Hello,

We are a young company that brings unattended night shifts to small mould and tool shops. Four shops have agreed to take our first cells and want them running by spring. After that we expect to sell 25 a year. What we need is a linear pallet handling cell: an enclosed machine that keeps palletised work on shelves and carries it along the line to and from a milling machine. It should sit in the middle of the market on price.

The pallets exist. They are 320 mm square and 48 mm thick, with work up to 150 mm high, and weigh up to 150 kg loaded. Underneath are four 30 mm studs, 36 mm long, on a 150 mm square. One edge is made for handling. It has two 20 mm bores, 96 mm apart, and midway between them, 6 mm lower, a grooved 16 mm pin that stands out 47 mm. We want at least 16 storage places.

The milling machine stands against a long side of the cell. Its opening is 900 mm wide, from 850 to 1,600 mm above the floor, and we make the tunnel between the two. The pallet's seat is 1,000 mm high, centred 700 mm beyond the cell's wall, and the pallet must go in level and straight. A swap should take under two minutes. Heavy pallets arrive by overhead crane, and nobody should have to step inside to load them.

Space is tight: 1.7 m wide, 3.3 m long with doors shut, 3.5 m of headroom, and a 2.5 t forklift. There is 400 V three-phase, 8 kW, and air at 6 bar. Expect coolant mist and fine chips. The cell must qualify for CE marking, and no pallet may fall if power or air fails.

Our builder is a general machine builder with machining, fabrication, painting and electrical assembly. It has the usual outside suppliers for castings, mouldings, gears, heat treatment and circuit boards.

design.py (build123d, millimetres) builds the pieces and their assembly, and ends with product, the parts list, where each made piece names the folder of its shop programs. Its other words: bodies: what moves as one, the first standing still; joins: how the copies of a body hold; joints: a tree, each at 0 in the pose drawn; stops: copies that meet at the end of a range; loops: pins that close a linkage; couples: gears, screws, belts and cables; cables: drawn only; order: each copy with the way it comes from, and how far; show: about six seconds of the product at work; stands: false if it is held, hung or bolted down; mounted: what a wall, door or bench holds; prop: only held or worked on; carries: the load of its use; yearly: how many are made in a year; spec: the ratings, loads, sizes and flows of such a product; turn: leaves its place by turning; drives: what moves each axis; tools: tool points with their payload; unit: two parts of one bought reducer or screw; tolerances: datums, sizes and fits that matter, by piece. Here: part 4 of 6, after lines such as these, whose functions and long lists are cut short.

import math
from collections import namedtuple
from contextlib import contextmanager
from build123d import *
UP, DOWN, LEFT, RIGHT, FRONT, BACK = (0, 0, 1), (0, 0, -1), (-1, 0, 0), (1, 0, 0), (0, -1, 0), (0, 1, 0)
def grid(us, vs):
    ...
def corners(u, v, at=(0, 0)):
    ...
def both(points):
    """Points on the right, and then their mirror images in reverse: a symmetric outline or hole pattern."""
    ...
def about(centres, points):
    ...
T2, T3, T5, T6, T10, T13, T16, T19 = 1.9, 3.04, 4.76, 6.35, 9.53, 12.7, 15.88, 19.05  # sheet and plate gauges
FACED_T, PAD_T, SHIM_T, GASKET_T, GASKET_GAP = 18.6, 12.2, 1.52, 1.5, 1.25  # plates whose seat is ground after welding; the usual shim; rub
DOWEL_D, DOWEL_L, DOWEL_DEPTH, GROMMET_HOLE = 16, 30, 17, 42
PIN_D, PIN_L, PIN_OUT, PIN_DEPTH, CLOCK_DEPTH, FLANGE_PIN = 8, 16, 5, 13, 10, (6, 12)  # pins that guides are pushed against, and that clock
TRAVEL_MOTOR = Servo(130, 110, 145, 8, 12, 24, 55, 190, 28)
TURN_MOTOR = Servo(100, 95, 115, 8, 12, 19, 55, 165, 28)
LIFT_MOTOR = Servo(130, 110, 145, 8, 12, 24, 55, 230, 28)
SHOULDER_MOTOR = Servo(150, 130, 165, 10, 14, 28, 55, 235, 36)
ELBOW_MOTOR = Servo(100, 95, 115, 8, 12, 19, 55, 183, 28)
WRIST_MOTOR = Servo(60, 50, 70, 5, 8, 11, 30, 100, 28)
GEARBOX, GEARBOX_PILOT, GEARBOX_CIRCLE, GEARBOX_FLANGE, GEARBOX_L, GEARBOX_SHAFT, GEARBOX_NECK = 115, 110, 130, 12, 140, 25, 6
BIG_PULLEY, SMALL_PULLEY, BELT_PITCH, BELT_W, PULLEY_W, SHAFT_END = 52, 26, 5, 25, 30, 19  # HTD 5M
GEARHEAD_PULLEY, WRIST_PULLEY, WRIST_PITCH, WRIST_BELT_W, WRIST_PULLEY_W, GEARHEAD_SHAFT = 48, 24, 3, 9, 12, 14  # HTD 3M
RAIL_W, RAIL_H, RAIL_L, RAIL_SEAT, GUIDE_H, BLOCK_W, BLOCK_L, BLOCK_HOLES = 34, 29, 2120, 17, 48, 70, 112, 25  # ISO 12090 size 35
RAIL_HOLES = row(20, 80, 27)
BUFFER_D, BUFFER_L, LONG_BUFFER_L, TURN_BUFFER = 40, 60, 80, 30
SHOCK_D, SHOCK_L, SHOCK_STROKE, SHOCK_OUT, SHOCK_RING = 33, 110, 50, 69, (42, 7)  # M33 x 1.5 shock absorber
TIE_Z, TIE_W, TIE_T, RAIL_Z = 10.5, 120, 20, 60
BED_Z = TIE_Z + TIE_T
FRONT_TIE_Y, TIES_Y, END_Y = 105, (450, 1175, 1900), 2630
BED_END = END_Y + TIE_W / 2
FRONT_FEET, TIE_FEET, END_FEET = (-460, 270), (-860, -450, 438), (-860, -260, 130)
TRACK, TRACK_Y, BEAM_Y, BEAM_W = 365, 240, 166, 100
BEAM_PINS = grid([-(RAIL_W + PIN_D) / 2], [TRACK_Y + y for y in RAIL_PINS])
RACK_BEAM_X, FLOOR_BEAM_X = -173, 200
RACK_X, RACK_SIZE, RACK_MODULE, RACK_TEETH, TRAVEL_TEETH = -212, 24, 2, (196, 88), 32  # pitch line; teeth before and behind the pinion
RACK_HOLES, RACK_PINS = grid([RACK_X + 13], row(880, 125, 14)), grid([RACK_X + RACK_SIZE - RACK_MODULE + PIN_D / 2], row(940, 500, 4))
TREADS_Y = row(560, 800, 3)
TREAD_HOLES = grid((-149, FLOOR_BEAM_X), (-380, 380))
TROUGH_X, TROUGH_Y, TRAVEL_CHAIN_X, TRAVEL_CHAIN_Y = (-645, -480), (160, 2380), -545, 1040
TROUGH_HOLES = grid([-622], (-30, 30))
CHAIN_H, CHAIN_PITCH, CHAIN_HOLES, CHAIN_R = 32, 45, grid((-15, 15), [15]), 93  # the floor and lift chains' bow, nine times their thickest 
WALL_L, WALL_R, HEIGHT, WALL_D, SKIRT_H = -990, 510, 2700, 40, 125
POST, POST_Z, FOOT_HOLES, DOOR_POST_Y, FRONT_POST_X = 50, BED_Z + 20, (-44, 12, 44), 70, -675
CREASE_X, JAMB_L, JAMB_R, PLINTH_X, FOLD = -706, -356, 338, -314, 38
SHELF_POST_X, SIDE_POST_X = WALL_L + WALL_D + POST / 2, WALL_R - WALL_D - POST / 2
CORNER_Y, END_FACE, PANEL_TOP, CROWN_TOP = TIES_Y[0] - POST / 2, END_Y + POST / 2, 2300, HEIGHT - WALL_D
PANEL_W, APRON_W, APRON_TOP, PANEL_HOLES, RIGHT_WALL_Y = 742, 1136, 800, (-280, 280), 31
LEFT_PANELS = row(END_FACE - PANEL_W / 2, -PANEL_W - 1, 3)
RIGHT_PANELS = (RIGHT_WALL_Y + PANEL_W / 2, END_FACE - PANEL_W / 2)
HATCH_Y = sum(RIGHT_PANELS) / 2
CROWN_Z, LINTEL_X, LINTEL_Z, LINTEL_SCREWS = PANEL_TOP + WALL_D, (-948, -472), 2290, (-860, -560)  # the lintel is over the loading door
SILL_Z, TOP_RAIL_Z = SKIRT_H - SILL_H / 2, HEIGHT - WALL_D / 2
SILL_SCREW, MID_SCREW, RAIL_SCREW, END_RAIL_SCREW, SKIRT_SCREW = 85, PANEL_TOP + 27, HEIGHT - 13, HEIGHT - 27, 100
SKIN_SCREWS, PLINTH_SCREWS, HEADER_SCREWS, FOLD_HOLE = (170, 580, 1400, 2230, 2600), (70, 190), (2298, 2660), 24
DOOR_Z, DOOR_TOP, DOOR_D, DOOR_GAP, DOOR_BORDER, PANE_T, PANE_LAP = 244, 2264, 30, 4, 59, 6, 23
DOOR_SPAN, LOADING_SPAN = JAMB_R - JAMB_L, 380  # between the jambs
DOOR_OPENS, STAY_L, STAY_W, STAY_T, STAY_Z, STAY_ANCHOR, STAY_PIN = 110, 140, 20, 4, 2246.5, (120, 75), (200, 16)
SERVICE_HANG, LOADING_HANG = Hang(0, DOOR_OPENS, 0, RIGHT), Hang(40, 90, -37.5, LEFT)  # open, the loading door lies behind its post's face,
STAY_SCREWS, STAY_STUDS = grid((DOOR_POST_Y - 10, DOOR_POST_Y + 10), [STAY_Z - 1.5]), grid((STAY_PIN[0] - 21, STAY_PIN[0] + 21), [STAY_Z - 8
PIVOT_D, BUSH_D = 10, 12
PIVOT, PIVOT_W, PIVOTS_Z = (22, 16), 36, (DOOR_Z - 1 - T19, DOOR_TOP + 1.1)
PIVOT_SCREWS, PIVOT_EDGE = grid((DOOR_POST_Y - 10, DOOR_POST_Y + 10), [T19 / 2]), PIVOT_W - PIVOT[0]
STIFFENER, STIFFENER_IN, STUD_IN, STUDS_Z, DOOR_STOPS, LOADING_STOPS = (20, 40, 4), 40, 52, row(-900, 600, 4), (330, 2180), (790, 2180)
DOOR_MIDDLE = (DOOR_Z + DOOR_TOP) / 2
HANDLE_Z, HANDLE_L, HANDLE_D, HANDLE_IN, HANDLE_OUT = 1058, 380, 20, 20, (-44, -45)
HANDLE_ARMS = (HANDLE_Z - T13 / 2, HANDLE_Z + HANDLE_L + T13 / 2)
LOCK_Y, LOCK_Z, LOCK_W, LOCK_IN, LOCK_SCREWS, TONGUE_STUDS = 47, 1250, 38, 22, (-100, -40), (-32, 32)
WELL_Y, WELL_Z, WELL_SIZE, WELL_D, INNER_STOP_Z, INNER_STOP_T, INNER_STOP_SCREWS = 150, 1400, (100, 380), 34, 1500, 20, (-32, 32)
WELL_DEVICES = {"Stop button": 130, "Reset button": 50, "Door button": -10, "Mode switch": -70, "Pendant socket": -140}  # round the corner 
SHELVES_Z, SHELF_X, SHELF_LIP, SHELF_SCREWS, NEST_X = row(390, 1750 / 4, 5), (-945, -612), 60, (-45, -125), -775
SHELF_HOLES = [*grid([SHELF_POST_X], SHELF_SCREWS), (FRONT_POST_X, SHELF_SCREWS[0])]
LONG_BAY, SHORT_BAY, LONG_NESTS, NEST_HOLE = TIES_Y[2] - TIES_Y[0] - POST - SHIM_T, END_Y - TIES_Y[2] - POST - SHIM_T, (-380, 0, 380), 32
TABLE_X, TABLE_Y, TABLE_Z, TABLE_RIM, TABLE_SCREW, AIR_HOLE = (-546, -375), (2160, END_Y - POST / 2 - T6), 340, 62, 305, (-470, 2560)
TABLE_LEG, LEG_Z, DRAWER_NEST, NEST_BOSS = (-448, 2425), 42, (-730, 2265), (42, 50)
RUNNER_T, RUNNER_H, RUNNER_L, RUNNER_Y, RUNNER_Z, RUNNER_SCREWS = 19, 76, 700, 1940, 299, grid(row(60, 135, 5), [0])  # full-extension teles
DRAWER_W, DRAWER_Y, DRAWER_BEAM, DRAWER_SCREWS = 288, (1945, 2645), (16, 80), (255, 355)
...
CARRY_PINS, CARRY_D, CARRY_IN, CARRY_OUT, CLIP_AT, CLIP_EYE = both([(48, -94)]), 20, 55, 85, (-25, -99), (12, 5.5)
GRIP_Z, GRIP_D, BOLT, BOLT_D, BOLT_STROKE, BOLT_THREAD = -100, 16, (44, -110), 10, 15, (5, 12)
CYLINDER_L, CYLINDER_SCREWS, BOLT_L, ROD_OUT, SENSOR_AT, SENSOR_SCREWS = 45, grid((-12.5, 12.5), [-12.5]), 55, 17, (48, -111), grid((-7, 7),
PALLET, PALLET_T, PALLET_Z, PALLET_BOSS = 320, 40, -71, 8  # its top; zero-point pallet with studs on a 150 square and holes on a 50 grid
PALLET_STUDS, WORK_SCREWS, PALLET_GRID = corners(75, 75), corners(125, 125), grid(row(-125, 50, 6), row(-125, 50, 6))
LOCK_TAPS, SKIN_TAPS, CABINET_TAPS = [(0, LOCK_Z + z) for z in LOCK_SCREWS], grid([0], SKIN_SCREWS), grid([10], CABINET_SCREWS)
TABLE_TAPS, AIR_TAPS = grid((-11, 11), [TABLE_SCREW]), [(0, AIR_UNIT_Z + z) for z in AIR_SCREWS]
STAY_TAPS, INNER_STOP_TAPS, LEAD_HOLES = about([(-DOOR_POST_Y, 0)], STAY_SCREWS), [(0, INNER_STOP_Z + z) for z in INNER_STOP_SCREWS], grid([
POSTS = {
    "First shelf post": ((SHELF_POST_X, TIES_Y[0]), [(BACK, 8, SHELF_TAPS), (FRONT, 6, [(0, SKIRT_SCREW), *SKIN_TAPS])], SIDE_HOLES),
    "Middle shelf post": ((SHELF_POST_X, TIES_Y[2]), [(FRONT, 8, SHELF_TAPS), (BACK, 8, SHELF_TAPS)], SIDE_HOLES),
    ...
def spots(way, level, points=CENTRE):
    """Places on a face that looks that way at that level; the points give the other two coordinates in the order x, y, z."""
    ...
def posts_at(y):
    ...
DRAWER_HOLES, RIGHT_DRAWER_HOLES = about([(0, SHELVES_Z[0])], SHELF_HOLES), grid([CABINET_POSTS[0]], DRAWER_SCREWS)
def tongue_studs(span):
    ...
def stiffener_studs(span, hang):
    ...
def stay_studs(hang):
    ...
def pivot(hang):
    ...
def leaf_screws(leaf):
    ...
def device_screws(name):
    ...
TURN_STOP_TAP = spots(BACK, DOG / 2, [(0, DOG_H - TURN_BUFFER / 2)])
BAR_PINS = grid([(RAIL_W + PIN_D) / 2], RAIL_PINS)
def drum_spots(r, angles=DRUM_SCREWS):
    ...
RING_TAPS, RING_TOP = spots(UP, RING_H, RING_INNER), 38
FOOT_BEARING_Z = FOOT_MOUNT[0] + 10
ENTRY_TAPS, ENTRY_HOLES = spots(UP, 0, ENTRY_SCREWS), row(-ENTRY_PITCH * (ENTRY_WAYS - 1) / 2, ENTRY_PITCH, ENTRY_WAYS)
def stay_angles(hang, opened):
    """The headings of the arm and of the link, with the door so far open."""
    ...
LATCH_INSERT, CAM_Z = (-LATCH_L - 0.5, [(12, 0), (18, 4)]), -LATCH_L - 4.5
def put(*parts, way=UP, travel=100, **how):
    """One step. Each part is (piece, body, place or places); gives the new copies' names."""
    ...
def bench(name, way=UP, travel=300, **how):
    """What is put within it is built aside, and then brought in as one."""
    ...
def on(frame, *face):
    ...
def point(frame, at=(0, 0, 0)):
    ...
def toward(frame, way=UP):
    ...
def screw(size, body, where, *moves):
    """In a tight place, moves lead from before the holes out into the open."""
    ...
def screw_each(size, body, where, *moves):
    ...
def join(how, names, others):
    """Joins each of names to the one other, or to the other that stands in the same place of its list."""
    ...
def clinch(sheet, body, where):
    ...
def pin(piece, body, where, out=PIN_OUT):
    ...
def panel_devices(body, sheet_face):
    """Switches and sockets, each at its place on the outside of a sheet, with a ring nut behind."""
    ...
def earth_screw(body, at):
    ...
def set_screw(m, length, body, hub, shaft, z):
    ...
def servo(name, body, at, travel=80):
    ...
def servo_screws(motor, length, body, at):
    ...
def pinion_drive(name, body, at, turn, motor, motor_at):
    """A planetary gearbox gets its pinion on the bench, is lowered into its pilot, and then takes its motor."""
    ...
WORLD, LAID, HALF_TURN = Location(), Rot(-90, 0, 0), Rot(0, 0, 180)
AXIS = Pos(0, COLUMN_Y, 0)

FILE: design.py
LIFT_SCREW = AXIS * Pos(0, SCREW_Y, 0)
SLIDE = AXIS * Pos(0, 0, SLIDE_Z)
ARM = SLIDE * Pos(SHOULDER_X, 0, 0) * Rot(0, -ARM_ANGLE, 0)
FOREARM = Pos((ARM * Pos(0, FOREARM_Y, -ARM_L)).position)
WRIST = FOREARM * Pos(WRIST_X, 0, 0)
LOAD = WRIST * Pos(NOSE_X + PALLET / 2, 0, PALLET_Z)
SERVICE_DOOR, LOADING_DOOR = Pos(JAMB_L, 0, 0), Pos(CABINET_POSTS[0] - POST / 2, END_Y + DOOR_POST_Y, 0) * HALF_TURN
TRAVEL_GEARBOX, TURN_GEARBOX = on(AXIS, DOWN, CARRIAGE_Z, [TRAVEL_DRIVE])[0], on(AXIS, DOWN, TURNTABLE_Z - WELL_DEPTH, [TURN_DRIVE])[0]
SHOULDER_REDUCER, ELBOW_REDUCER = on(SLIDE, FRONT, TRUSS_FRONT, [(SHOULDER_X, 0)])[0], on(ARM, FRONT, ARM_FRONT, [ELBOW])[0]
ADAPTER, GEARHEAD, CYLINDER = SHOULDER_REDUCER * Pos(0, 0, SHOULDER_REAR), WRIST * Pos(0, 0, GEARHEAD_Z), on(WRIST, FRONT, -GRIPPER_W / 2, [BOLT])[0]
MOTORS = {
    "travel": TRAVEL_GEARBOX * Pos(0, 0, -GEARBOX_L) * Rot(0, 0, 45),
    "turn": TURN_GEARBOX * Pos(0, 0, -GEARBOX_L) * Rot(0, 0, -45),
    "lift": LIFT_SCREW * Pos(0, LIFT_CENTRES, LEDGE_Z + T13),
    "shoulder": on(ADAPTER, DOWN, ADAPTER_T)[0],
    "elbow": on(ARM, BACK, ARM_FRONT - T10, [ELBOW_DRIVE])[0] * Rot(0, 0, 90),
    "wrist": FOREARM * Pos(*WRIST_DRIVE, DRIVE_FLOOR),
}
PLATE_Y, BAY_Y, TROUGH_FLOOR = CABINET_Y + PLATE_LIFT + T6, -FOREARM_W / 2 - GASKET_GAP - T2, BED_Z + T3
DOORS = {"loading door": (LOADING_DOOR, LOADING_HANG), "service door": (SERVICE_DOOR, SERVICE_HANG)}
WELL, LATCHES = Pos(WALL_R - T2 - WELL_D, WELL_Y, WELL_Z) * Rot(0, 0, -90), dict(zip(("lower latch", "upper latch"), spots(BACK, LID_Y, grid([LATCH_X], LID_LEVELS))))
END_STOPS = [[Pos(x, y, RAIL_Z) * turn for x in (-TRACK, TRACK)] for y, turn in zip(STOPS_Y, (WORLD, HALF_TURN))]
RUNNERS = [Pos(DRAWER_NEST[0], RUNNER_Y, RUNNER_Z) * Rot(0, turn, 0) * Pos(-DRAWER_SPAN, 0, 0) for turn in (0, 180)]


def fit_shock_absorbers(stops):
    inner, outer = ([on(stop, way, sum(way) * STOP_T / 2, [(0, SHOCK_Z)])[0] for stop in stops] for way in (BACK, FRONT))
    put(("Shock absorber", "frame", inner), path=[toward(inner[0], (0, 0, SHOCK_L)), (0, 0, 100)])
    for faces, out in ((inner, SHOCK_OUT), (outer, SHOCK_L - STOP_T - SHOCK_RING[1] - 1)):
        put(("Shock ring", "frame", faces), path=[toward(faces[0], (0, 0, out + 1)), (0, 0, 100)])


def fit_bed():
    with bench("bed"):
        ties = put(("Front tie", "frame", Pos(0, FRONT_TIE_Y, TIE_Z)), ("Tie", "frame", spots(UP, TIE_Z, grid([0], TIES_Y))), ("End tie", "frame", Pos(0, END_Y, TIE_Z)))
        for beam in put(("Rack beam", "frame", Pos(RACK_BEAM_X, 0, BED_Z)), ("Floor beam", "frame", Pos(FLOOR_BEAM_X, 0, BED_Z))):
            join("weld", ties, [beam])  # MAG fillets, here and on all weldments
        for beam in put(("Rail beam", "frame", spots(UP, BED_Z, both([(TRACK, 0)])))):
            join("weld", ties[1:], [beam])
        feet = grid(FRONT_FEET, [FRONT_TIE_Y]) + grid(TIE_FEET, TIES_Y) + grid(END_FEET, [END_Y])
        outer = grid(TIE_FEET[::2], TIES_Y) + grid(END_FEET[::2], [END_Y])
        put(("Levelling foot", "frame", spots(UP, 0, [at for at in feet if at not in outer])), ("Anchor foot", "frame", spots(UP, 0, outer)), way=DOWN)
        screw("Nut M16", "frame", spots(UP, BED_Z, feet))
    pin(["Rail beam-2"], "frame", spots(UP, RAIL_Z, about([(-TRACK, 0)], BEAM_PINS)))  # the left rail is pushed against these, and the right one is run in from it
    pin(["Rack beam-1"], "frame", spots(UP, RAIL_Z, RACK_PINS))
    put(("Rail", "frame", [Pos(x, TRACK_Y, RAIL_Z) * LAID for x in (-TRACK, TRACK)]))
    screw("Rail screw M8x35", "frame", on(Pos(0, TRACK_Y), UP, RAIL_Z + RAIL_SEAT, grid((-TRACK, TRACK), RAIL_HOLES)))
    for k, way in enumerate((FRONT, BACK)):
        put(("Guide block", "carriage", [at * LAID for at in on(AXIS, UP, RAIL_Z, TRAVEL_BLOCKS[k::2])]), way=way, travel=(1260, 640)[k])
    put(("Rack", "frame", Pos(RACK_X, COLUMN_Y + TRAVEL_DRIVE[1], RAIL_Z)))
    screw("Cap screw M6x30", "frame", spots(UP, RAIL_Z + RACK_SIZE - 7, RACK_HOLES))
    put(("Tread plate", "frame", spots(UP, RAIL_Z, grid([0], TREADS_Y))))
    screw("Button screw M6x12", "frame", spots(UP, RAIL_Z + T3, about(grid([0], TREADS_Y), TREAD_HOLES)))
    for stops in END_STOPS:
        put(("End stop", "frame", stops))
        screw("Cap screw M10x100", "frame", [at for stop in stops for at in on(stop, UP, STOP_H - 11, STOP_HOLES)])
    fit_shock_absorbers(END_STOPS[1])
    run = Pos(TRAVEL_CHAIN_X, TRAVEL_CHAIN_Y, TROUGH_FLOOR) * Rot(90, 0, 0)
    with bench("chain trough", travel=100):
        clinch(put(("Chain trough", "frame", Pos(0, 0, BED_Z))), "frame", on(run, FRONT, -T3, CHAIN_HOLES))
    screw("Button screw M6x12", "frame", spots(UP, TROUGH_FLOOR, about(grid([0], TIES_Y), TROUGH_HOLES)))
    put(("Floor chain", "frame", run))
    screw("Button screw M6x12", "frame", on(run, BACK, 5, CHAIN_HOLES))
    earth_screw("frame", Pos(BED_EARTH_X, END_Y, BED_Z))


def fit_carriage():
    body = "carriage"
    with bench("carriage"):
        plate = put(("Carriage plate", body, AXIS * Pos(0, 0, CARRIAGE_Z)))
        beam = AXIS * Pos(0, CARRIAGE_Y[0] - CARRIAGE_BEAM[0] / 2, CARRIAGE_Z + CARRIAGE_BEAM[1] / 2)
        join("weld", put(("Carriage beam", body, beam), way=FRONT), plate)
        for limit, turn in zip(TURN, (WORLD, HALF_TURN)):
            stop = AXIS * Rot(0, 0, DOG_ANGLE + limit) * Pos(DOG_R, 0, DECK_Z) * turn * Pos(0, -DOG - TURN_BUFFER, 0)
            join("weld", put(("Turn stop", body, stop)), plate)
            screw("Turn buffer", body, [stop * TURN_STOP_TAP[0]])
        pin(plate, body, on(AXIS, DOWN, CARRIAGE_Z, CARRIAGE_PINS))
        screw("Grease nipple", body, on(beam, FRONT, -CARRIAGE_BEAM[0] / 2, [NIPPLE, *BLOCK_NIPPLES]))
        join("snap", put(("Line grommet", body, on(beam, DOWN, -CARRIAGE_BEAM[1] / 2, [GREASE_EXIT])), way=DOWN), ["Carriage beam-1"])
        put(("Drive plate", body, AXIS * Pos(0, 0, CARRIAGE_Z - T13)), way=DOWN)
        screw("Cap screw M10x45", body, on(AXIS, UP, DECK_Z, DRIVE_SCREWS))
        driver = AXIS * Pos(0, CARRIAGE_Y[0], CARRIAGE_Z)
        put(("Driver post", body, driver), way=FRONT)
        screw("Cap screw M8x60", body, on(driver, FRONT, -POST, DRIVER_POST_SCREWS))
    screw("Cap screw M8x30", body, on(AXIS, UP, DECK_Z - 9, about(TRAVEL_BLOCKS, corners(BLOCK_HOLES, BLOCK_HOLES))))
    pinion_drive("Travel", body, TRAVEL_GEARBOX, 0, TRAVEL_MOTOR, MOTORS["travel"])
    put(("Motor guard", body, AXIS * Pos(0, 0, CARRIAGE_Z)), travel=400)
    screw("Button screw M6x12", body, on(AXIS, UP, CARRIAGE_Z + T3, GUARD_SCREWS))
    put(("Tray spacer", body, on(AXIS, UP, DECK_Z, TRAY_POSTS)))
    tray = AXIS * Pos(0, 0, TRAY_Z)
    with bench("chain tray"):
        floor = put(("Chain tray", body, tray))
        join("weld", put(("Chain fence", body, tray * Pos(0, 0, T2) * Rot(0, 0, FENCE_ARC[0]))), floor)
        put(("Turn chain", body, tray * Pos(0, 0, T2)))
        screw("Button screw M5x8", body, on(tray, DOWN, 0, TURN_CHAIN_SCREWS))
    screw("Cap screw M6x60", body, on(tray, UP, T2, TRAY_POSTS))
    screw("Button screw M6x12", body, on(tray, UP, T2, [TRAY_SCREW]))
    with bench("chain driver"):
        put(("Chain driver", body, AXIS * Pos(0, DRIVER_Y, 0)))
        put(("Floor chain end", body, AXIS * Pos(TRAVEL_CHAIN_X, DRIVER_Y, LOOM_Z - CHAIN_H / 2) * Rot(90, 0, 0)), way=FRONT)
        screw("Button screw M5x10", body, on(AXIS, BACK, DRIVER_Y + T2, about([(TRAVEL_CHAIN_X, LOOM_Z)], TOW_SCREWS)))
    screw("Button screw M6x12", body, on(AXIS, FRONT, DRIVER_Y, DRIVER_SCREWS))
    put(("Slewing outer ring", body, AXIS * Pos(0, 0, RING_Z)), ("Slewing inner ring", "column", AXIS * Pos(0, 0, RING_Z)))
    screw("Cap screw M10x40", body, on(AXIS, UP, RING_Z + RING_TOP - 11, RING_OUTER))


def fit_column():
    body, table = "column", AXIS * Pos(0, 0, TURNTABLE_Z)
    with bench("turntable"):
        turntable = put(("Turntable", body, table))
        join("weld", put(("Chain ledge", body, AXIS * Pos(0, 0, INNER_RUN_Z - T6) * HALF_TURN), way=FRONT), turntable)
        join("weld", put(("Turn dog", body, table * Rot(0, 0, DOG_ANGLE) * Pos(DOG_R, 0, -TURNTABLE_T)), way=DOWN), turntable)
    screw("Cap screw M12x55", body, on(table, UP, -13, RING_INNER))
    join("press", put(("Dowel", body, on(table, UP, -DOWEL_L / 2, FOOT_DOWELS))), turntable)
    pinion_drive("Turn", body, TURN_GEARBOX, 90, TURN_MOTOR, MOTORS["turn"])
    with bench("column", travel=400):
        web = put(("Column web", body, AXIS))
        bars = join("weld", put(("Right rail bar", body, AXIS * Pos(LIFT_TRACK, BAR_Y, COLUMN_Z)), ("Left rail bar", body, AXIS * Pos(-LIFT_TRACK, BAR_Y, COLUMN_Z)), way=FRONT), web)
        join("weld", put(("Foot pad", body, AXIS * Pos(0, WEB_Y, FOOT_MOUNT[0])), ("Head pad", body, AXIS * Pos(0, WEB_Y, HEAD_MOUNT[0])), way=FRONT), web)
        shell = put(("Column shell", body, AXIS), way=BACK)
        join("weld", bars, shell)
        join("weld", put(("Motor ledge", body, [AXIS * Pos(0, 0, LEDGE_Z + T13 / 2) * Rot(0, turn, 0) for turn in (0, 180)])), shell)
        foot = put(("Column foot", body, table), way=DOWN)
        cheeks = join("weld", put(("Column cheek", body, on(AXIS, UP, COLUMN_Z, both([(COLUMN_X + T16 / 2, 0)]))), way=FRONT, travel=250), shell)
        join("weld", web + bars + shell + cheeks + put(("Stop yoke", body, AXIS * Pos(0, LIFT_BUFFERS[0][1] + 7, COLUMN_Z)), way=FRONT), foot)
    screw("Cap screw M12x35", body, on(AXIS, UP, COLUMN_Z, FOOT_SCREWS))
    put(("Turn chain end", body, AXIS * Pos(0, 0, INNER_RUN_Z)), travel=150)
    screw("Button screw M6x25", body, on(AXIS, LEFT, CHAIN_H / 2 - 3 - INNER_RUN, CHEEK_SCREWS))
    pin(bars[:1], body, on(AXIS * Pos(LIFT_TRACK, 0, COLUMN_Z), FRONT, BAR_Y, BAR_PINS))
    pin(["Head pad-1"], body, on(AXIS * Pos(0, 0, HEAD_MOUNT[0]), FRONT, MOUNT_Y[1], HEAD_PINS), PIN_L / 2)
    put(("Rail", body, on(AXIS, UP, COLUMN_Z, both([(LIFT_TRACK, BAR_Y)]))), way=FRONT)
    screw("Rail screw M8x35", body, on(AXIS * Pos(0, 0, COLUMN_Z), FRONT, BAR_Y - RAIL_SEAT, grid((-LIFT_TRACK, LIFT_TRACK), RAIL_HOLES)))
    for k in range(2):
        put(("Guide block", "slide", [SLIDE * Pos(x, BAR_Y, z) for x, z in LIFT_BLOCKS[k::2]]), travel=800)
    for way in (LEFT, RIGHT):
        stop = AXIS * Pos(-sum(way) * (COLUMN_X - BAR_W - TOP_STOP_W / 2), 0, 0)
        put(("Top stop", body, stop * Pos(0, 0, TOP_STOP_Z)), way=FRONT)
        screw("Cap screw M8x60", body, on(stop, way, sum(way) * TOP_STOP_W / 2, TOP_STOP_SCREWS))
    run = AXIS * Pos(LIFT_CHAIN_X, CHANNEL_Y - T3, LIFT_CHAIN_Z[0]) * HALF_TURN
    with bench("chain channel", LEFT, 100):
        clinch(put(("Chain channel", body, AXIS)), body, on(run, FRONT, -T3, CHAIN_HOLES))
    screw("Button screw M6x12", body, on(AXIS, LEFT, -COLUMN_X - T3, CHANNEL_SCREWS))
    put(("Lift chain", body, run), way=FRONT)
    screw("Button screw M6x12", body, on(run, BACK, 5, CHAIN_HOLES))

def fit_lift():
    body, shaft, level = "column", "lift screw", lambda z: LIFT_SCREW * Pos(0, 0, z)
    nut = level(SLIDE_Z + NUT_Z + NUT_H)
    with bench("lift screw", FRONT):
        spindle = put(("Ball screw", shaft, LIFT_SCREW), ("Ball nut", "slide", nut))[:1]
        put(("Nut bracket", "slide", SLIDE * Pos(0, 0, NUT_Z)), way=DOWN, travel=1700)
        screw("Cap screw M8x30", "slide", on(nut, UP, NUT_FLANGE, NUT_SCREWS))
        screw("Long buffer", "slide", on(SLIDE, DOWN, NUT_Z, LIFT_BUFFERS))
        screw("Buffer", "slide", on(SLIDE, UP, NUT_Z + NUT_H, LIFT_BUFFERS))
        put(("Head mount", body, level(HEAD_MOUNT[0])), travel=150)
        for at in (level(HEAD_Z - 2 * BEARING_W), level(HEAD_Z - BEARING_W)):
            join("press", put(("Head bearing inner", shaft, at), ("Head bearing outer", body, at))[:1], spindle)
        put(("Screw locknut", shaft, level(HEAD_Z)))
        put(("Bearing cap", body, level(HEAD_Z)))
        screw("Cap screw M5x12", body, on(LIFT_SCREW, UP, HEAD_Z + T5, CAP_SCREWS))
        put(("Big pulley", shaft, level(LIFT_BELT_Z)))
        set_screw(8, 25, shaft, level(LIFT_BELT_Z), SHAFT_END, PULLEY_W + 7)
        join("press", put(("Foot bearing inner", shaft, level(FOOT_BEARING_Z)), ("Foot bearing outer", body, level(FOOT_BEARING_Z)), way=DOWN)[:1], spindle)
        put(("Foot mount", body, level(FOOT_MOUNT[0])), way=DOWN)
        put(("Screw brake", body, level(FOOT_MOUNT[0])), ("Brake disc", shaft, level(FOOT_MOUNT[0])), way=DOWN)
        screw("Cap screw M5x50", body, on(LIFT_SCREW, DOWN, FOOT_MOUNT[0] - BRAKE_L, BRAKE_SCREWS))
    screw("Cap screw M8x80", body, on(AXIS, FRONT, MOUNT_Y[0] + 9, grid((-MOUNT_SCREW, MOUNT_SCREW), [z + dz for z, _, rows in (FOOT_MOUNT, HEAD_MOUNT) for dz in rows])))
    with bench("lift motor", travel=400):
        put(("Lift motor plate", body, MOTORS["lift"]))
        servo("Lift", body, MOTORS["lift"])
        servo_screws(LIFT_MOTOR, 20, body, MOTORS["lift"])
        earth_screw(body, *on(MOTORS["lift"], DOWN, 0, [COLUMN_EARTH]))
        pulley = on(LIFT_SCREW, DOWN, LIFT_BELT_Z + PULLEY_W, [(0, LIFT_CENTRES)])[0]
        put(("Lift pulley", "lift rotor", pulley))
        set_screw(5, 8, "lift rotor", pulley, LIFT_MOTOR.shaft, PULLEY_W + 7)
    screw("Cap screw M8x20", body, on(AXIS, UP, LEDGE_Z + T13 + T10, both(LEDGE_SCREWS)))
    put(("Lift belt", body, level(LIFT_BELT_Z + PULLEY_W / 2)), in_place="wound")  # each belt is endless, and is looped over its pulleys with the motor slid inward
    put(("Column lid", body, AXIS))
    screw("Button screw M6x12", body, on(AXIS, BACK, SHELL[2][1] + T2, FLAP_SCREWS))


def fit_slide():
    body = "slide"
    with bench("slide plate", FRONT, 100):
        plate = put(("Slide plate", body, SLIDE * Pos(0, SLIDE_FRONT, 0)))
        pin(plate, body, on(SLIDE, BACK, SLIDE_BACK, SLIDE_PINS))
    screw("Grease nipple", body, on(SLIDE, FRONT, SLIDE_FRONT, [SLIDE_NIPPLE]))
    screw("Cap screw M8x25", body, on(SLIDE, FRONT, SLIDE_FRONT + 9, about(LIFT_BLOCKS, corners(BLOCK_HOLES, BLOCK_HOLES))))
    screw("Cap screw M10x30", body, on(SLIDE, FRONT, SLIDE_FRONT + 11, BRACKET_SCREWS))
    join("press", put(("Dowel", body, on(SLIDE, FRONT, SLIDE_FRONT + DOWEL_L / 2, SPACER_DOWELS)), way=FRONT), plate)
    spacer = put(("Spacer", body, SLIDE * Pos(0, TRUSS_BACK, 0)), way=FRONT)
    join("press", put(("Dowel", body, on(SLIDE, FRONT, TRUSS_BACK + DOWEL_L / 2, SPACER_DOWELS)), way=FRONT), spacer)
    run, hood = SLIDE * Pos(LIFT_CHAIN_X, GUIDE_Y + T3, MOVING_END), on(SLIDE, FRONT, GUIDE_Y, [(LIFT_CHAIN_X, HOOD_Z)])[0]
    with bench("chain guide", LEFT, 100):
        guide = put(("Chain guide", body, SLIDE))
        clinch(guide, body, on(run, FRONT, -T3, CHAIN_HOLES))
        clinch(guide, body, on(hood, DOWN, -T3, HOOD_SCREWS))
    screw("Button screw M6x12", body, on(SLIDE, LEFT, -SLIDE_W / 2 - T3, GUIDE_SCREWS))
    put(("Lift chain end", body, run), travel=250)
    screw("Button screw M6x12", body, on(run, BACK, 5, CHAIN_HOLES))
    put(("Hose elbow", body, hood), way=FRONT)
    screw("Button screw M6x12", body, on(hood, UP, 4, HOOD_SCREWS))


def fit_arm():
    body, depth = "arm", lambda y: ARM * Pos(0, y, 0)
    with bench("arm", FRONT):
        face = put(("Arm face", body, depth(ARM_FRONT)))
        bands = put(("Arm band", body, depth(ARM_FRONT + FACED_T)), way=BACK) + put(("Arm band", body, depth(ARM_FRONT + FACED_T) * Pos(0, 0, -ARM_L) * Rot(0, 180, 0)), way=BACK)
        join("weld", bands, face)
        join("weld", bands, put(("Arm back", body, depth(ARM_BACK - T6)), way=BACK))
        pin(face, body, on(ARM, FRONT, ARM_FRONT, SHOULDER_CLOCK), PIN_L / 2)  # pressed against an anvil through the opening in the arm's back; it enters the shoulder flange with the spigot
        with bench("shoulder", FRONT):
            put(("Truss plate", "slide", SLIDE * Pos(0, TRUSS_FRONT, 0)))
            wheel = put(("Shoulder reducer", "slide", SHOULDER_REDUCER), ("Shoulder flange", body, SHOULDER_REDUCER * Rot(0, 0, ARM_ANGLE)), ("Shoulder input gear", "shoulder rotor", SHOULDER_REDUCER), way=FRONT)[2:]
            screw("Cap screw M10x45", "slide", on(SHOULDER_REDUCER, UP, CASE_FLANGE, SHOULDER_CASE))
        screw("Cap screw M12x40", body, on(ARM, BACK, ARM_FRONT + FACED_T, SHOULDER_OUTPUT))
        with bench("elbow", FRONT):
            put(("Elbow reducer", body, ELBOW_REDUCER), ("Elbow flange", "forearm", ELBOW_REDUCER * Rot(0, 0, -ARM_ANGLE)), ("Elbow input shaft", "elbow input", ELBOW_REDUCER))
            pulley = on(ARM, BACK, ELBOW_BELT_Y, [ELBOW])[0]
            put(("Big pulley", "elbow input", pulley), way=BACK)
            set_screw(8, 25, "elbow input", pulley, SHAFT_END, PULLEY_W + 7)
        screw("Cap screw M8x35", body, on(ELBOW_REDUCER, UP, CASE_FLANGE, ELBOW_CASE))
        with bench("elbow motor", FRONT):
            put(("Elbow motor plate", body, MOTORS["elbow"] * Rot(0, 0, -90)))
            servo("Elbow", body, MOTORS["elbow"])
            servo_screws(ELBOW_MOTOR, 20, body, MOTORS["elbow"])
            pulley = on(MOTORS["elbow"], DOWN, ELBOW_BELT_Y + PULLEY_W - ARM_FRONT + T10)[0]
            put(("Elbow pulley", "elbow rotor", pulley), way=BACK)
            set_screw(5, 8, "elbow rotor", pulley, ELBOW_MOTOR.shaft, PULLEY_W + 7)
        screw("Cap screw M8x25", body, on(ARM, FRONT, ARM_FRONT - T10, about([ELBOW_DRIVE], ELBOW_PLATE_SCREWS)))
        put(("Elbow belt", body, on(ARM, FRONT, ELBOW_BELT_Y + PULLEY_W / 2, [ELBOW])), in_place="wound")
        put(("Arm lid", body, depth(ARM_BACK)), way=BACK)
        screw("Button screw M5x8", body, on(ARM, BACK, ARM_BACK + T2, ARM_LID_SCREWS))
        with bench("elbow brake", BACK, 50):
            brake = on(ARM, BACK, ARM_BACK, [ELBOW])[0]
            put(("Brake plate", body, depth(ARM_BACK)))
            put(("Elbow brake", body, brake), ("Elbow brake disc", "elbow input", brake), way=FRONT)
            screw("Button screw M5x12", body, on(brake, UP, T5, BRAKE_SCREWS))
        screw("Button screw M5x10", body, on(ARM, BACK, ARM_BACK + T5, BRAKE_PLATE_SCREWS))
    for at, way in zip(SPACER_POSTS, (DOWN, UP)):
        put(("Spacer post", "slide", on(SLIDE, BACK, TRUSS_BACK, [at])), way=way, travel=250)
    screw("Cap screw M12x160", "slide", on(SLIDE, FRONT, TRUSS_FRONT, SPACER_SCREWS + SPACER_POSTS))
    screw("Lubricator", "slide", on(SLIDE, FRONT, TRUSS_FRONT, [LUBRICATOR]))
    put(("Motor adapter", "slide", ADAPTER), way=FRONT)
    screw("Cap screw M8x35", "slide", on(ADAPTER, UP, ADAPTER_T - 9, ADAPTER_SCREWS))
    with bench("hose drum", FRONT, 100):
        drum = put(("Hose drum", "slide", ADAPTER))
        join("weld", put(("Drum rib", "slide", [ADAPTER * Rot(0, 0, turn) for turn in (90, -90)]), way=FRONT), drum)
    for spot in drum_spots(DRUM_R + T3):
        screw("Button screw M5x12", "slide", [ADAPTER * spot])
    join("clamp", wheel, servo("Shoulder", "slide", MOTORS["shoulder"], 150)[1:])
    servo_screws(SHOULDER_MOTOR, 30, "slide", MOTORS["shoulder"])
    with bench("motor cover", FRONT):
        cover = put(("Motor cover", body, ARM))
        for way in (LEFT, RIGHT):
            join("weld", put(("Cover side", body, ARM * Pos(sum(way) * (ARM_W + T2) / 2, 0, 0)), way=toward(ARM, way)), cover)
        clinch(cover, body, on(ARM, DOWN, COVER_Z[1] - T2, TONGUE_SCREWS))
        for way, z, at in ((UP, COVER_Z[1], COVER_INLET), (DOWN, COVER_Z[0], COVER_OUTLET)):  # open, so that the elbow twists the cables over the 0.75 m from the hose's clamp on
            join("snap", put(("Grommet", body, on(ARM, way, z, [at])), way=toward(ARM, way), travel=20), cover)
        with bench("hose bracket", toward(ARM), 100):
            clinch(put(("Hose bracket", body, ARM)), body, on(ARM, BACK, TONGUE_Y + T3, HOSE_SCREWS))
        screw("Button screw M6x12", body, on(ARM, UP, COVER_Z[1] + T3, TONGUE_SCREWS))
    for way in (LEFT, RIGHT):
        screw("Button screw M5x8", body, on(ARM, way, sum(way) * (ARM_W / 2 + T2), COVER_SCREWS))
    put(("Ribbed hose", body, on(ARM, FRONT, HOSE_Y)), in_place="wound")
    screw("Button screw M6x12", body, on(ARM, FRONT, TONGUE_Y - 4, HOSE_SCREWS))


def fit_forearm():
    body, level = "forearm", lambda z: WRIST * Pos(0, 0, z)
    with bench("forearm", FRONT):
        housing = put(("Forearm", body, FOREARM))
        pin(housing, body, on(FOREARM, BACK, FOREARM_W / 2, ELBOW_CLOCK), PIN_L / 2)  # pressed while the bare forearm lies on the anvil; it enters the elbow flange with the spigot
        lower, upper = ((("Wrist bearing cone", "gripper", level(z)), ("Wrist bearing cup", body, level(z))) for z in WRIST_BEARINGS)  # each cup is pressed in by itself and its cone follows
        rings = put(*lower, way=DOWN)
        join("press", put(("Wrist seal", body, level(FOREARM_Z[0])), way=DOWN), housing)
        spindle = put(("Wrist spindle", "gripper", WRIST), way=DOWN)  # a sleeve through the empty upper seat backs the lower cone
        join("press", rings, spindle + housing)
        join("press", put(*upper), spindle + housing)  # the spindle's flange stands on the anvil for the cone, and the forearm's nose for the cup
        put(("Wrist locknut", "gripper", level(SPINDLE_THREAD[0])))
        wave = put(("Wrist gearhead", body, GEARHEAD), ("Flexspline", "gripper", GEARHEAD), ("Wave generator", "wrist input", GEARHEAD), travel=150)[2:]
        with bench("gearhead cap", travel=60):
            at = GEARHEAD * Pos(0, 0, SPLINE_T)
            cap = put(("Gearhead cap", body, at))
            rings = put(("Input bearing inner", "wrist input", at), ("Input bearing outer", body, at), way=DOWN)
            join("press", rings, wave + cap)
        screw("Cap screw M5x25", body, on(GEARHEAD, UP, SPLINE_T + CAP_T, GEARHEAD_SCREWS))
        pulley = level(WRIST_BELT_Z - WRIST_PULLEY_W / 2)
        put(("Gearhead pulley", "wrist input", pulley))
        set_screw(4, 6, "wrist input", pulley, GEARHEAD_SHAFT, WRIST_PULLEY_W + 3.5)
        join("snap", put(("Outlet seal", body, FOREARM * Pos(*BAY_OUTLET, FOREARM_Z[0])), way=DOWN, travel=20), housing)
        put(("Well gasket", body, FOREARM * Pos(0, 0, FOREARM_Z[0] - GASKET_T)), way=DOWN, travel=2)
        put(("Well cover", body, FOREARM * Pos(0, 0, FOREARM_Z[0] - GASKET_GAP - T2)), way=DOWN, travel=2)
        screw("Button screw M4x10", body, on(FOREARM, DOWN, FOREARM_Z[0] - GASKET_GAP - T2, WELL_SCREWS))
    screw("Cap screw M10x40", body, on(FOREARM, FRONT, BAY_FLOOR, ELBOW_OUTPUT))
    with bench("wrist motor", travel=130):
        put(("Wrist motor plate", body, MOTORS["wrist"]))
        servo("Wrist", body, MOTORS["wrist"])
        servo_screws(WRIST_MOTOR, 14, body, MOTORS["wrist"])
        pulley = on(FOREARM, DOWN, WRIST_BELT_Z + WRIST_PULLEY_W / 2, [WRIST_DRIVE])[0]
        put(("Wrist pulley", "wrist rotor", pulley))
        set_screw(3, 5, "wrist rotor", pulley, WRIST_MOTOR.shaft, WRIST_PULLEY_W + 3.5)
    screw("Cap screw M4x16", body, on(MOTORS["wrist"], UP, T6, WRIST_PLATE_SCREWS))
    put(("Wrist belt", body, level(WRIST_BELT_Z) * Rot(0, 0, 90)), in_place="wound")
    put(("Forearm lid", body, FOREARM * Pos(0, 0, FOREARM_Z[1])))
    screw("Cap screw M4x25", body, on(FOREARM, UP, FOREARM_Z[1] + LID_H - 5, FOREARM_LID_SCREWS), (0, 0, 5), (0, -300, 0))
    put(("Bay gasket", body, FOREARM * Pos(0, -FOREARM_W / 2, 0)), way=FRONT)
    with bench("bay cover", FRONT):
        cover, posts = put(("Bay cover", body, FOREARM * Pos(0, BAY_Y, 0))), about([BOARD_AT], BOARD_HOLES)
        join("press", put(("Board standoff", body, on(FOREARM, BACK, BAY_Y, posts)), way=FRONT), cover)
        join("snap", put(("Cord grip", body, on(FOREARM, FRONT, BAY_Y)), way=FRONT), cover)
        put(("Gripper board", body, on(FOREARM, BACK, BAY_Y + BOARD_LIFT, [BOARD_AT])), way=BACK)
        screw("Cap screw M3x6", body, on(FOREARM, BACK, BAY_Y + BOARD_LIFT + BOARD[2], posts))
        put(("Gripper valve", body, on(FOREARM, BACK, BAY_Y + T2, [VALVE_AT])), way=BACK)
        screw("Button screw M4x10", body, on(FOREARM, FRONT, BAY_Y, about([VALVE_AT], VALVE_SCREWS)))
    screw("Button screw M4x10", body, on(FOREARM, FRONT, BAY_Y, BAY_SCREWS))


def fit_gripper():
    body = "gripper"
    with bench("gripper", DOWN):
        coupling = put(("Gripper", body, WRIST))
        join("press", put(("Flange pin", body, on(WRIST, UP, SPINDLE_Z - FLANGE_PIN[1] / 2, WRIST_CLOCK)), travel=30), coupling)
        pins = join("press", put(("Carrying pin", body, on(WRIST, RIGHT, NOSE_X, CARRY_PINS)), way=RIGHT), coupling)
        put(("Pallet sensor", body, on(WRIST, BACK, GRIPPER_W / 2, [SENSOR_AT])), way=BACK)
        screw("Cap screw M4x16", body, on(WRIST, BACK, GRIPPER_W / 2 + 8, about([SENSOR_AT], SENSOR_SCREWS)))
        for at in on(WRIST, BACK, GRIPPER_W / 2, [CLIP_AT])[0], on(WRIST, FRONT, -GRIPPER_W / 2, [CLIP_AT])[0] * HALF_TURN:
            put(("Cable clip", body, at), way=toward(at))
            screw("Button screw M4x10", body, on(at, UP, 2))
    screw("Cap screw M8x50", body, on(WRIST, DOWN, GRIPPER_Z[0] + 9, SPINDLE_SCREWS))
    with bench("pallet", RIGHT):
        put(("Pallet", body, LOAD))
        screw("Gripping pin", body, on(WRIST, LEFT, NOSE_X, [(0, GRIP_Z)]))
        screw("Pallet stud", body, on(LOAD, DOWN, -PALLET_T - PALLET_BOSS, PALLET_STUDS))
        put(("Workpiece", body, LOAD))
        screw("Work screw M10x50", body, on(LOAD, DOWN, 11 - PALLET_T, WORK_SCREWS))
    join("rests", ["Pallet-1"] * 2, pins)
    with bench("lock", FRONT, 100):
        put(("Lock cylinder", body, CYLINDER), ("Lock piston", "lock bolt", CYLINDER))
        put(("Lock bolt", "lock bolt", on(CYLINDER, DOWN, -ROD_OUT)), way=BACK)
    screw("Cap screw M4x55", body, on(CYLINDER, UP, CYLINDER_L, CYLINDER_SCREWS))


def fit_post(name, at=None):
    x, y = at or POSTS[name][0]
    foot, screws = (Pos(x, FRONT_TIE_Y, 0), FOOT_HOLES[1:]) if y == DOOR_POST_Y else (Pos(x, y, 0), FOOT_HOLES[::2])
    with bench(name.lower() + " 2" * bool(at)):
        plate = put(("Post foot", "frame", foot * Pos(0, 0, BED_Z)))
        join("weld", put((name, "frame", Pos(x, y, 0))), plate)
    screw("Cap screw M8x35", "frame", on(foot, UP, POST_Z, grid([0], screws)))


def fit_loading_station():
    body, (back, front) = "frame", DRAWER_BAY
    with bench("drawer frame", travel=400):
        beams = put(("Drawer beam", body, [Pos(DRAWER_NEST[0] + side * (DRAWER_SPAN + DRAWER_BEAM[0] / 2), 0, RUNNER_Z) for side in (-1, 1)]))
        join("weld", beams, put(("Drawer back plate", body, Pos(0, back - T6, 0)), way=FRONT))
        join("weld", put(("Left drawer bracket", body, Pos(0, front, 0)), ("Right drawer bracket", body, Pos(0, front, 0)), way=BACK), beams)
        put(("Outer runner", body, RUNNERS), ("Middle runner", "drawer runners", RUNNERS), ("Inner runner", "drawer", RUNNERS))
        for runner in RUNNERS:
            screw("Button screw M6x20", body, on(runner, LEFT, -DRAWER_BEAM[0], RUNNER_SCREWS))
    put(("Shelf shim", body, Pos(0, back - T6 - SHIM_T, SHELVES_Z[0])))
    screw("Cap screw M8x16", body, spots(BACK, back, DRAWER_HOLES), (0, 0, 200))
    screw("Cap screw M8x16", body, spots(FRONT, front, DRAWER_HOLES[:2] + RIGHT_DRAWER_HOLES), (0, 0, 200))
    with bench("drawer", travel=200):
        tray = put(("Drawer", "drawer", Pos(DRAWER_NEST[0], 0, TABLE_Z)))
        join("weld", put(("Nest boss", "drawer", spots(UP, TABLE_Z, about([DRAWER_NEST], PALLET_STUDS)))), tray)
    for runner in RUNNERS:
        screw("Button screw M6x12", "drawer", on(runner, RIGHT, RUNNER_T + T5, RUNNER_SCREWS), (0, 0, -100), (0, RUNNER_L, 0))
    with bench("loading table", path=[(0, -12, 0), (0, 0, 400)]):
        top = put(("Loading table", body, Pos(0, 0, TABLE_Z) * LAID))
        leg = join("weld", put(("Table leg", body, Pos(*TABLE_LEG, LEG_Z)), way=DOWN), top)
        join("weld", put(("Leg plate", body, Pos(*TABLE_LEG, LEG_Z)), way=DOWN), leg)
        with bench("table foot", DOWN, 60):
            put(("Levelling foot", body, Pos(*TABLE_LEG, 0)))
            put(("Nut M16", body, spots(DOWN, LEG_Z - T16, [TABLE_LEG])), travel=50)
        join("snap", put(("Table grommet", body, Pos(*AIR_HOLE, TABLE_Z))), top)
    screw("Button screw M6x20", body, on(Pos(CABINET_POSTS[0], 0), FRONT, front - T3, TABLE_TAPS), (0, 0, -60), (200, 0, 0), (0, 200, 0))


def fit_shelves():
    body = "frame"
    for name in POSTS:
        if name != "Lock post":  # it follows the side wall, whose screws it covers
            fit_post(name)
    fit_post("Front post", (FRONT_POST_X, TIES_Y[2]))
    fit_loading_station()
    for name, start, bay, levels in (("Long shelf", TIES_Y[0], LONG_BAY, SHELVES_Z), ("Short shelf", TIES_Y[2], SHORT_BAY, SHELVES_Z[1:])):
        for k, z in enumerate(levels, 1):
            at = Pos(0, start + (POST + bay) / 2 + SHIM_T, z)
            with bench(f"{name.lower()} {k}", LEFT, 450):
                tray = put((name, body, at))
                for way in (FRONT, BACK):
                    join("weld", put(("Shelf bracket", body, at * Pos(0, sum(way) * (bay - T6) / 2, 0)), way=way), tray)
            put(("Shelf shim", body, Pos(0, start + POST / 2, z)), way=LEFT, travel=450)
            for way in (FRONT, BACK):
                by_door = bay == SHORT_BAY and way == FRONT  # no front post stands in the loading door's way
                screw("Cap screw M8x16", body, on(at, way, sum(way) * (T6 - bay / 2), SHELF_HOLES[:3 - by_door]), (0, 0, -40), (-450, 0, 0))


def fit_earth(sheet, at, body="frame"):
    join("press", put(("Earth stud", body, at), way=toward(at, DOWN)), sheet)
    put(("Earth lug", body, at * Pos(0, 0, T2)), way=toward(at))
    screw("Nut M5", body, [at * Pos(0, 0, T2 + 2)])


def fit_cabinet_lid():
    body = "cabinet lid"
    with bench(body, path=[(LATCH_BITE + 0.3, 0, 0), (0, 300, 0)]):  # it is hooked in by its latches
        lid = put(("Cabinet lid", body, Pos(0, LID_Y, 0) * HALF_TURN))
        fit_earth(lid, *spots(FRONT, LID_Y, [LID_EARTH_STUD]), body)
        clinch(lid, body, spots(LEFT, LID_X[1] - T2, leaf_screws(MOVING_LEAF)))
        join("glue", put(("Lid gasket", body, Pos(0, LID_Y - T2, 0)), way=FRONT), lid)
        put(("Filter fan", body, spots(BACK, LID_Y, FANS[:1])), ("Outlet filter", body, spots(BACK, LID_Y, FANS[1:])), way=BACK, travel=150)
        screw("Button screw M4x10", body, spots(FRONT, LID_Y - T2, about(FANS, FAN_HOLES)))
        panel_devices(body, {name: spots(BACK, LID_Y, [at])[0] for name, at in LID_DEVICES.items()})
        for latch, at in LATCHES.items():
            put(("Lid latch", body, at), ("Latch insert", latch, at), way=BACK)
            put(("Panel nut", body, on(at, DOWN, -T2)), way=FRONT)
            put(("Latch cam", latch, at), way=FRONT)
            screw("Button screw M6x12", latch, on(at, DOWN, CAM_Z))
    for z in LID_LEVELS:
        put(("Fixed leaf", "frame", Pos(*LID_HINGE, z)), ("Moving leaf", body, Pos(*LID_HINGE, z)), way=RIGHT)
    screw("Button screw M6x12", "frame", spots(RIGHT, CABINET_X[1] + LEAF_T, leaf_screws(FIXED_LEAF)))
    screw("Button screw M6x12", body, spots(RIGHT, LID_X[1] + LEAF_T, leaf_screws(MOVING_LEAF)))


def fit_cabinet():
    body = "frame"
    with bench("cabinet", BACK):
        box = put(("Cabinet", body, Pos(0, CABINET_Y, 0)))
        clinch(box, body, spots(LEFT, CABINET_X[1] - T2, leaf_screws(FIXED_LEAF)))
        join("press", put(("Plate standoff", body, spots(BACK, CABINET_Y, PLATE_HOLES)), way=FRONT), box)
        fit_earth(box, *spots(BACK, CABINET_Y, [EARTH_STUD]))
        for name, way, z in (("Cabinet floor", DOWN, CABINET_Z[0]), ("Cabinet roof", UP, CABINET_Z[1] - T2)):
            join("weld", put((name, body, Pos(0, CABINET_Y, z)), way=way), box)
        put(("Cable entry", body, Pos(*ENTRY, CABINET_Z[0])), way=DOWN)
        screw("Button screw M5x12", body, spots(UP, CABINET_Z[0] + T2, about([ENTRY], ENTRY_SCREWS)))
    for way, x in zip((RIGHT, LEFT), CABINET_X):
        screw("Cap screw M8x12", body, on(Pos(0, END_Y), way, x + sum(way) * T2, CABINET_TAPS), (RIM_W * sum(way), 0, 0), (0, CABINET_D, 0))
    put(("Mounting plate", body, Pos(0, PLATE_Y - T6, 0)), way=BACK, travel=300)  # it covers the way to those screws
    screw("Button screw M5x12", body, spots(BACK, PLATE_Y, PLATE_HOLES))
    for name, (*_, where) in DEVICES.items():
        put((name, body, spots(BACK, PLATE_Y, where)), way=BACK, travel=300)
        put(("Button screw M5x10", body, spots(BACK, PLATE_Y + 3, device_screws(name))), way=BACK, travel=300)
    put(("End panel", body, Pos(0, END_FACE, 0)), way=BACK, travel=260)
    screw("Button screw M6x12", body, spots(BACK, END_FACE + T2, END_PANEL_SCREWS))
    panel_devices(body, {name: spots(RIGHT, CABINET_X[1], [at])[0] for name, at in WALL_DEVICES.items()})
    fit_cabinet_lid()
    put(("Air unit", body, spots(FRONT, END_Y - POST / 2, [(CABINET_POSTS[0], AIR_UNIT_Z)])), way=FRONT)
    screw("Cap screw M6x60", body, on(Pos(CABINET_POSTS[0], END_Y), FRONT, -POST / 2 - 50, AIR_TAPS))

def fit_walls():
    body = "frame"
    for side, out, wall, post_x, panels in (("Left", LEFT, WALL_L, SHELF_POST_X, LEFT_PANELS), ("Right", RIGHT, WALL_R, SIDE_POST_X, RIGHT_PANELS)):
        sign = sum(out)
        x, posts = wall - sign * WALL_D / 2, [at[1] for at, _, _ in POSTS.values() if at[0] == post_x]
        put((f"{side} sill", body, Pos(x, 0, SILL_Z)), (f"{side} top rail", body, [Pos(x, 0, z) for z in (PANEL_TOP + WALL_D / 2, TOP_RAIL_Z)]), way=out)
        screw_each("Cap screw M6x60", body, spots((-sign, 0, 0), post_x - sign * POST / 2, grid(posts, (SILL_SCREW, MID_SCREW, RAIL_SCREW))), (0, 0, 60), *[(60, 0, 0)] * (out == LEFT))
        bays = [Pos(wall, y, SKIRT_H) * Rot(0, 0, 90 * sign) for y in panels]
        if out == RIGHT:
            with bench("control panel", RIGHT, 100):
                panel = put(("Control panel", body, bays.pop(0)))
                join("weld", put(("Control well", body, WELL), way=LEFT), panel)
                panel_devices(body, {name: on(WELL, BACK, T2, [(0, z)])[0] for name, z in WELL_DEVICES.items()})
        put(("Wall panel", body, bays), way=out)
        screws = about(grid([x], panels), grid([0], PANEL_HOLES))
        screw("Button screw M6x12", body, spots(UP, SKIRT_H + T2, screws), *([(400, 0, 0), (0, -BED_END, 0)] if out == LEFT else [(-60, 0, 0), (0, 0, HEIGHT)]))
        screw("Button screw M6x12", body, spots(DOWN, PANEL_TOP - T2, screws), (-60 * sign, 0, 0), (0, 0, 100))
        put(("Crown panel", body, [Pos(wall, y, CROWN_Z) * Rot(0, 0, 90 * sign) for y in panels]), way=out)
        for way, z in ((UP, CROWN_Z + T2), (DOWN, CROWN_TOP - T2)):
            screw("Button screw M6x12", body, spots(way, z, screws), (-60 * sign, 0, 0), (0, 0, 100))
    put(("Hatch apron", body, Pos(WALL_R, HATCH_Y, SKIRT_H) * Rot(0, 0, 90)), way=RIGHT)
    screw("Button screw M6x12", body, on(Pos(WALL_R - WALL_D / 2, HATCH_Y), UP, SKIRT_H + T2, grid([0], PANEL_HOLES)), (-60, 0, 0), (0, 0, HEIGHT))
    put(("Hatch lintel", body, Pos(WALL_R, HATCH_Y, CROWN_Z) * Rot(0, 0, 90)), way=RIGHT)
    for way, z in ((UP, CROWN_Z + T2), (DOWN, CROWN_TOP - T2)):
        screw("Button screw M6x12", body, on(Pos(WALL_R - WALL_D / 2, HATCH_Y), way, z, grid([0], PANEL_HOLES)), (-60, 0, 0), (0, 0, 100))
    put(("End rail", body, Pos(0, END_FACE + WALL_D / 2, TOP_RAIL_Z)))
    screw("Cap screw M6x60", body, spots(FRONT, END_Y - POST / 2, grid(posts_at(END_Y), [END_RAIL_SCREW])))
    put(("Door lintel", body, Pos(0, END_FACE + WALL_D, LINTEL_Z) * HALF_TURN), way=BACK)
    screw("Button screw M6x12", body, spots(DOWN, CROWN_TOP - T2, grid(LINTEL_SCREWS, [END_FACE + WALL_D / 2])), (0, -60, 0), (0, 0, 100))
    fit_post("Lock post")
    with bench("corner skirt", FRONT, 500):
        clinch(put(("Corner skirt", body, WORLD)), body, spots(LEFT, PLINTH_X - T2, grid([FOLD_HOLE], PLINTH_SCREWS)))
    screw("Button screw M6x12", body, spots(FRONT, CORNER_Y - T2, [(SHELF_POST_X, SKIRT_SCREW)]))
    with bench("corner panel", FRONT, 500):
        clinch(put(("Corner panel", body, WORLD)), body, spots(LEFT, JAMB_L - T2, grid([FOLD_HOLE], HEADER_SCREWS)))
    screw("Button screw M6x12", body, spots(FRONT, CORNER_Y - T2, grid([SHELF_POST_X], SKIN_SCREWS)))
    screw("Button screw M6x12", body, spots(RIGHT, JAMB_L, grid([DOOR_POST_Y], SKIN_SCREWS)))
    with bench("post cover", FRONT):
        clinch(put(("Post cover", body, WORLD)), body, spots(RIGHT, JAMB_R + T2, grid([FOLD_HOLE], PLINTH_SCREWS + HEADER_SCREWS)))
    screw("Button screw M6x12", body, spots(LEFT, JAMB_R, grid([DOOR_POST_Y], SKIN_SCREWS)))
    put(("Inner stop", body, spots(LEFT, JAMB_R, [(DOOR_POST_Y, INNER_STOP_Z)])), way=LEFT)
    screw("Cap screw M6x30", body, on(Pos(0, DOOR_POST_Y), LEFT, JAMB_R - INNER_STOP_T, INNER_STOP_TAPS))


def fit_cross_panel(name, left, screws):
    put((name, "frame", WORLD), way=FRONT)
    for way, x in ((RIGHT, left + T2), (LEFT, JAMB_R - T2)):
        screw_each("Button screw M6x12", "frame", spots(way, x, grid([FOLD_HOLE], screws)), (60 * sum(way), 0, 0), (0, 100, 0), (0, 0, 100))


def fit_pivot(name, frame, hang, way, z):
    x, y = pivot(hang)
    with bench(name, travel=100):
        put(("Cranked bracket" if hang.lap else "Pivot bracket", "frame", frame * Pos(0, 0, z)))
        put(("Pivot pin", "frame", on(frame, way, z + T19 * (way == DOWN), [(x, y)])), way=way)
        screw("Set screw M6x8", "frame", on(frame, hang.side, x + sum(hang.side) * (PIVOT_D / 2 + 8), [(y, z + T19 / 2)]))
    screw("Cap screw M8x50", "frame", on(frame * Pos(0, 0, z), RIGHT, PIVOT_W, PIVOT_SCREWS))


def stay_frames(frame, hang):
    arm, link = stay_angles(hang, 0)
    first = frame * Pos(*STAY_ANCHOR, STAY_Z) * Rot(0, 0, arm)
    return first, first * Pos(STAY_L, 0, 0) * Rot(0, 0, link - arm)


def fit_door(name, frame, hang, span, glazed, stops):
    body, inside, outside = name.lower(), toward(frame, BACK), toward(frame, FRONT)
    put(("Interlock", "frame", frame * Pos(span, 0, LOCK_Z)), way=toward(frame, LEFT))
    screw("Cap screw M6x50", "frame", on(frame * Pos(0, DOOR_POST_Y), LEFT, span - LOCK_W, LOCK_TAPS))
    screw("Buffer", "frame", on(frame * Pos(0, DOOR_POST_Y), LEFT, span, grid([0], stops)))  # they back the corners of a door that is leant on
    fit_pivot(f"{body} foot", frame, hang, UP, PIVOTS_Z[0])
    with bench(body, path=[(0, 0, 25), toward(frame, (0, -200, 0))]):
        leaf, blocks = put((name, body, frame)), on(frame, UP, DOOR_Z + T2 + 10, [pivot(hang)]) + on(frame, DOWN, DOOR_TOP - T2 - 10, [pivot(hang)])
        seats = join("weld", put(("Pivot block", body, blocks), way=inside), leaf)
        studs = ("Clinch stud", body, on(frame, BACK, 0, tongue_studs(span))), ("Clinch stud" if glazed else "Short clinch stud", body, on(frame, BACK, 0, stiffener_studs(span, hang) + stay_studs(hang)))
        join("press", put(*studs, way=outside), leaf)  # flush, their heads touched up
        for at, block_name in zip(blocks, seats):
            join("press", put(("Pivot bush", body, at * Pos(0, 0, -10 - T2)), way=toward(at, DOWN)), [block_name])
        if glazed:
            put(("Pane", body, frame * Pos(0, T2, 0)), way=inside)
        back = frame * Pos(0, T2 + PANE_T * glazed, 0)
        put((f"{name} stiffener", body, [back * Pos(STIFFENER_IN - hang.lap, 0, DOOR_MIDDLE), back * Pos(span - STIFFENER_IN, 0, DOOR_MIDDLE) * Rot(0, 180, 0)]), way=inside)
        screw("Nut M5", body, on(back, BACK, STIFFENER[2], stiffener_studs(span, hang)))
        handle = frame * Pos(span - HANDLE_IN, 0, 0)
        put(("Handle arm", body, [handle * Pos(0, 0, z) for z in HANDLE_ARMS]), way=outside)
        screw("Button screw M6x12", body, on(handle, BACK, T2, grid([0], HANDLE_ARMS)))
        put(("Handle bar", body, handle * Pos(*HANDLE_OUT, HANDLE_Z)), way=outside)
        for way, z in zip((DOWN, UP), HANDLE_ARMS):
            screw("Button screw M6x25", body, on(handle, way, z + sum(way) * T13 / 2, [HANDLE_OUT]))
        put(("Lock tongue", body, frame * Pos(span - LOCK_IN, 0, LOCK_Z)), way=inside)
        screw("Nut M5", body, on(frame, BACK, T2 + 8, tongue_studs(span)))
    fit_pivot(f"{body} head", frame, hang, DOWN, PIVOTS_Z[1])
    level, (arm, link) = frame * Pos(0, 0, STAY_Z), stay_frames(frame, hang)
    put(("Stay bracket", "frame", level), ("Stay arm", f"{body} stay arm", arm), ("Stay link", f"{body} stay link", link), ("Stay shoe", body, level * Pos(hang.shoe, 0, 0)), way=inside)
    screw("Button screw M6x12", "frame", on(frame, RIGHT, STAY_T, STAY_SCREWS), (0, 0, -40), toward(frame, (0, 250, 0)), (0, 0, 200))
    screw("Nut M5", body, on(frame, BACK, T2 + STAY_T, stay_studs(hang)), toward(frame, (0, 250, 0)), (0, 0, 200))


fit_bed()
fit_carriage()
fit_column()
fit_lift()
fit_slide()
fit_arm()
fit_forearm()
fit_gripper()
fit_shelves()
fit_cabinet()
fit_door("Loading door", LOADING_DOOR, LOADING_HANG, LOADING_SPAN, False, LOADING_STOPS)
fit_walls()
fit_shock_absorbers(END_STOPS[0])  # they cover the screws of the door's posts
fit_cross_panel("Plinth", PLINTH_X, PLINTH_SCREWS)
fit_door("Service door", SERVICE_DOOR, SERVICE_HANG, DOOR_SPAN, True, DOOR_STOPS)
fit_cross_panel("Header", JAMB_L, HEADER_SCREWS)


# ======== Cables. The loom lies flat, in this order; each stretch carries the first so many of them
ORANGE, BLUE, YELLOW, EARTH, BLACK = "#f0641e plastic", "#3c78c8 plastic", "#c8b43c plastic", "#8cb43c plastic", "black rubber"
LOOM = {"air": (6, BLUE), "signal": (6, YELLOW), "wrist": (8, ORANGE), "elbow": (9.5, ORANGE), "shoulder": (10.5, ORANGE), "brake": (6, BLACK), "lift": (10.5, ORANGE), "earth": (5, EARTH), "turn": (9.5, ORANGE), "travel": (10.5, ORANGE)}
# All are finest-stranded chain cables for a bend of five diameters, which the turn chain's bow asks; the motors' have cores of 1 mm2, or 0.75 and 0.5 in the thinner ones
LOOM_GAP = 0.5


def via(body, frame, *stations):
    return [[body, point(frame, at), toward(frame, tuple(Vector(way).normalized()))] for at, way in stations]


def stretch(name, count, body, frame, *stations):
    """The named cable's points where the loom passes these stations: (middle, heading, direction in which its cables are laid side by side)."""
    widths, k = [d + LOOM_GAP for d, _ in LOOM.values()], list(LOOM).index(name)
    lane = sum(widths[:k]) + widths[k] / 2 - sum(widths[:count]) / 2
    return via(body, frame, *((tuple(Vector(at) + Vector(side).normalized() * lane), way) for at, way, side in stations)) if k < count else []


def terminal(device, k=0, shift=0):
    (x, z), height = DEVICES[device][3][k], DEVICES[device][1]
    return (x + shift, PLATE_Y + 50, z - height / 2 - TERMINAL_H), DOWN


def out_of_cabinet(start, way):
    """From a terminal to one way of the entry frame; leads of the upper row pass in front of the drives."""
    (x, y, z), hole = start[0], ENTRY[0] + ENTRY_HOLES[way]
    over = [((x, y + 70, z - 70), BACK), ((x, y + 140, z - 140), DOWN), ((x, y + 140, 1120), DOWN)] if z > 1400 else []
    return via("frame", WORLD, start, *over, ((hole, PLATE_Y + 160 - 8 * way, 800), DOWN), ((hole, ENTRY[1], CABINET_Z[0] + 20), DOWN), ((hole, ENTRY[1], CABINET_Z[0] - 30), DOWN))
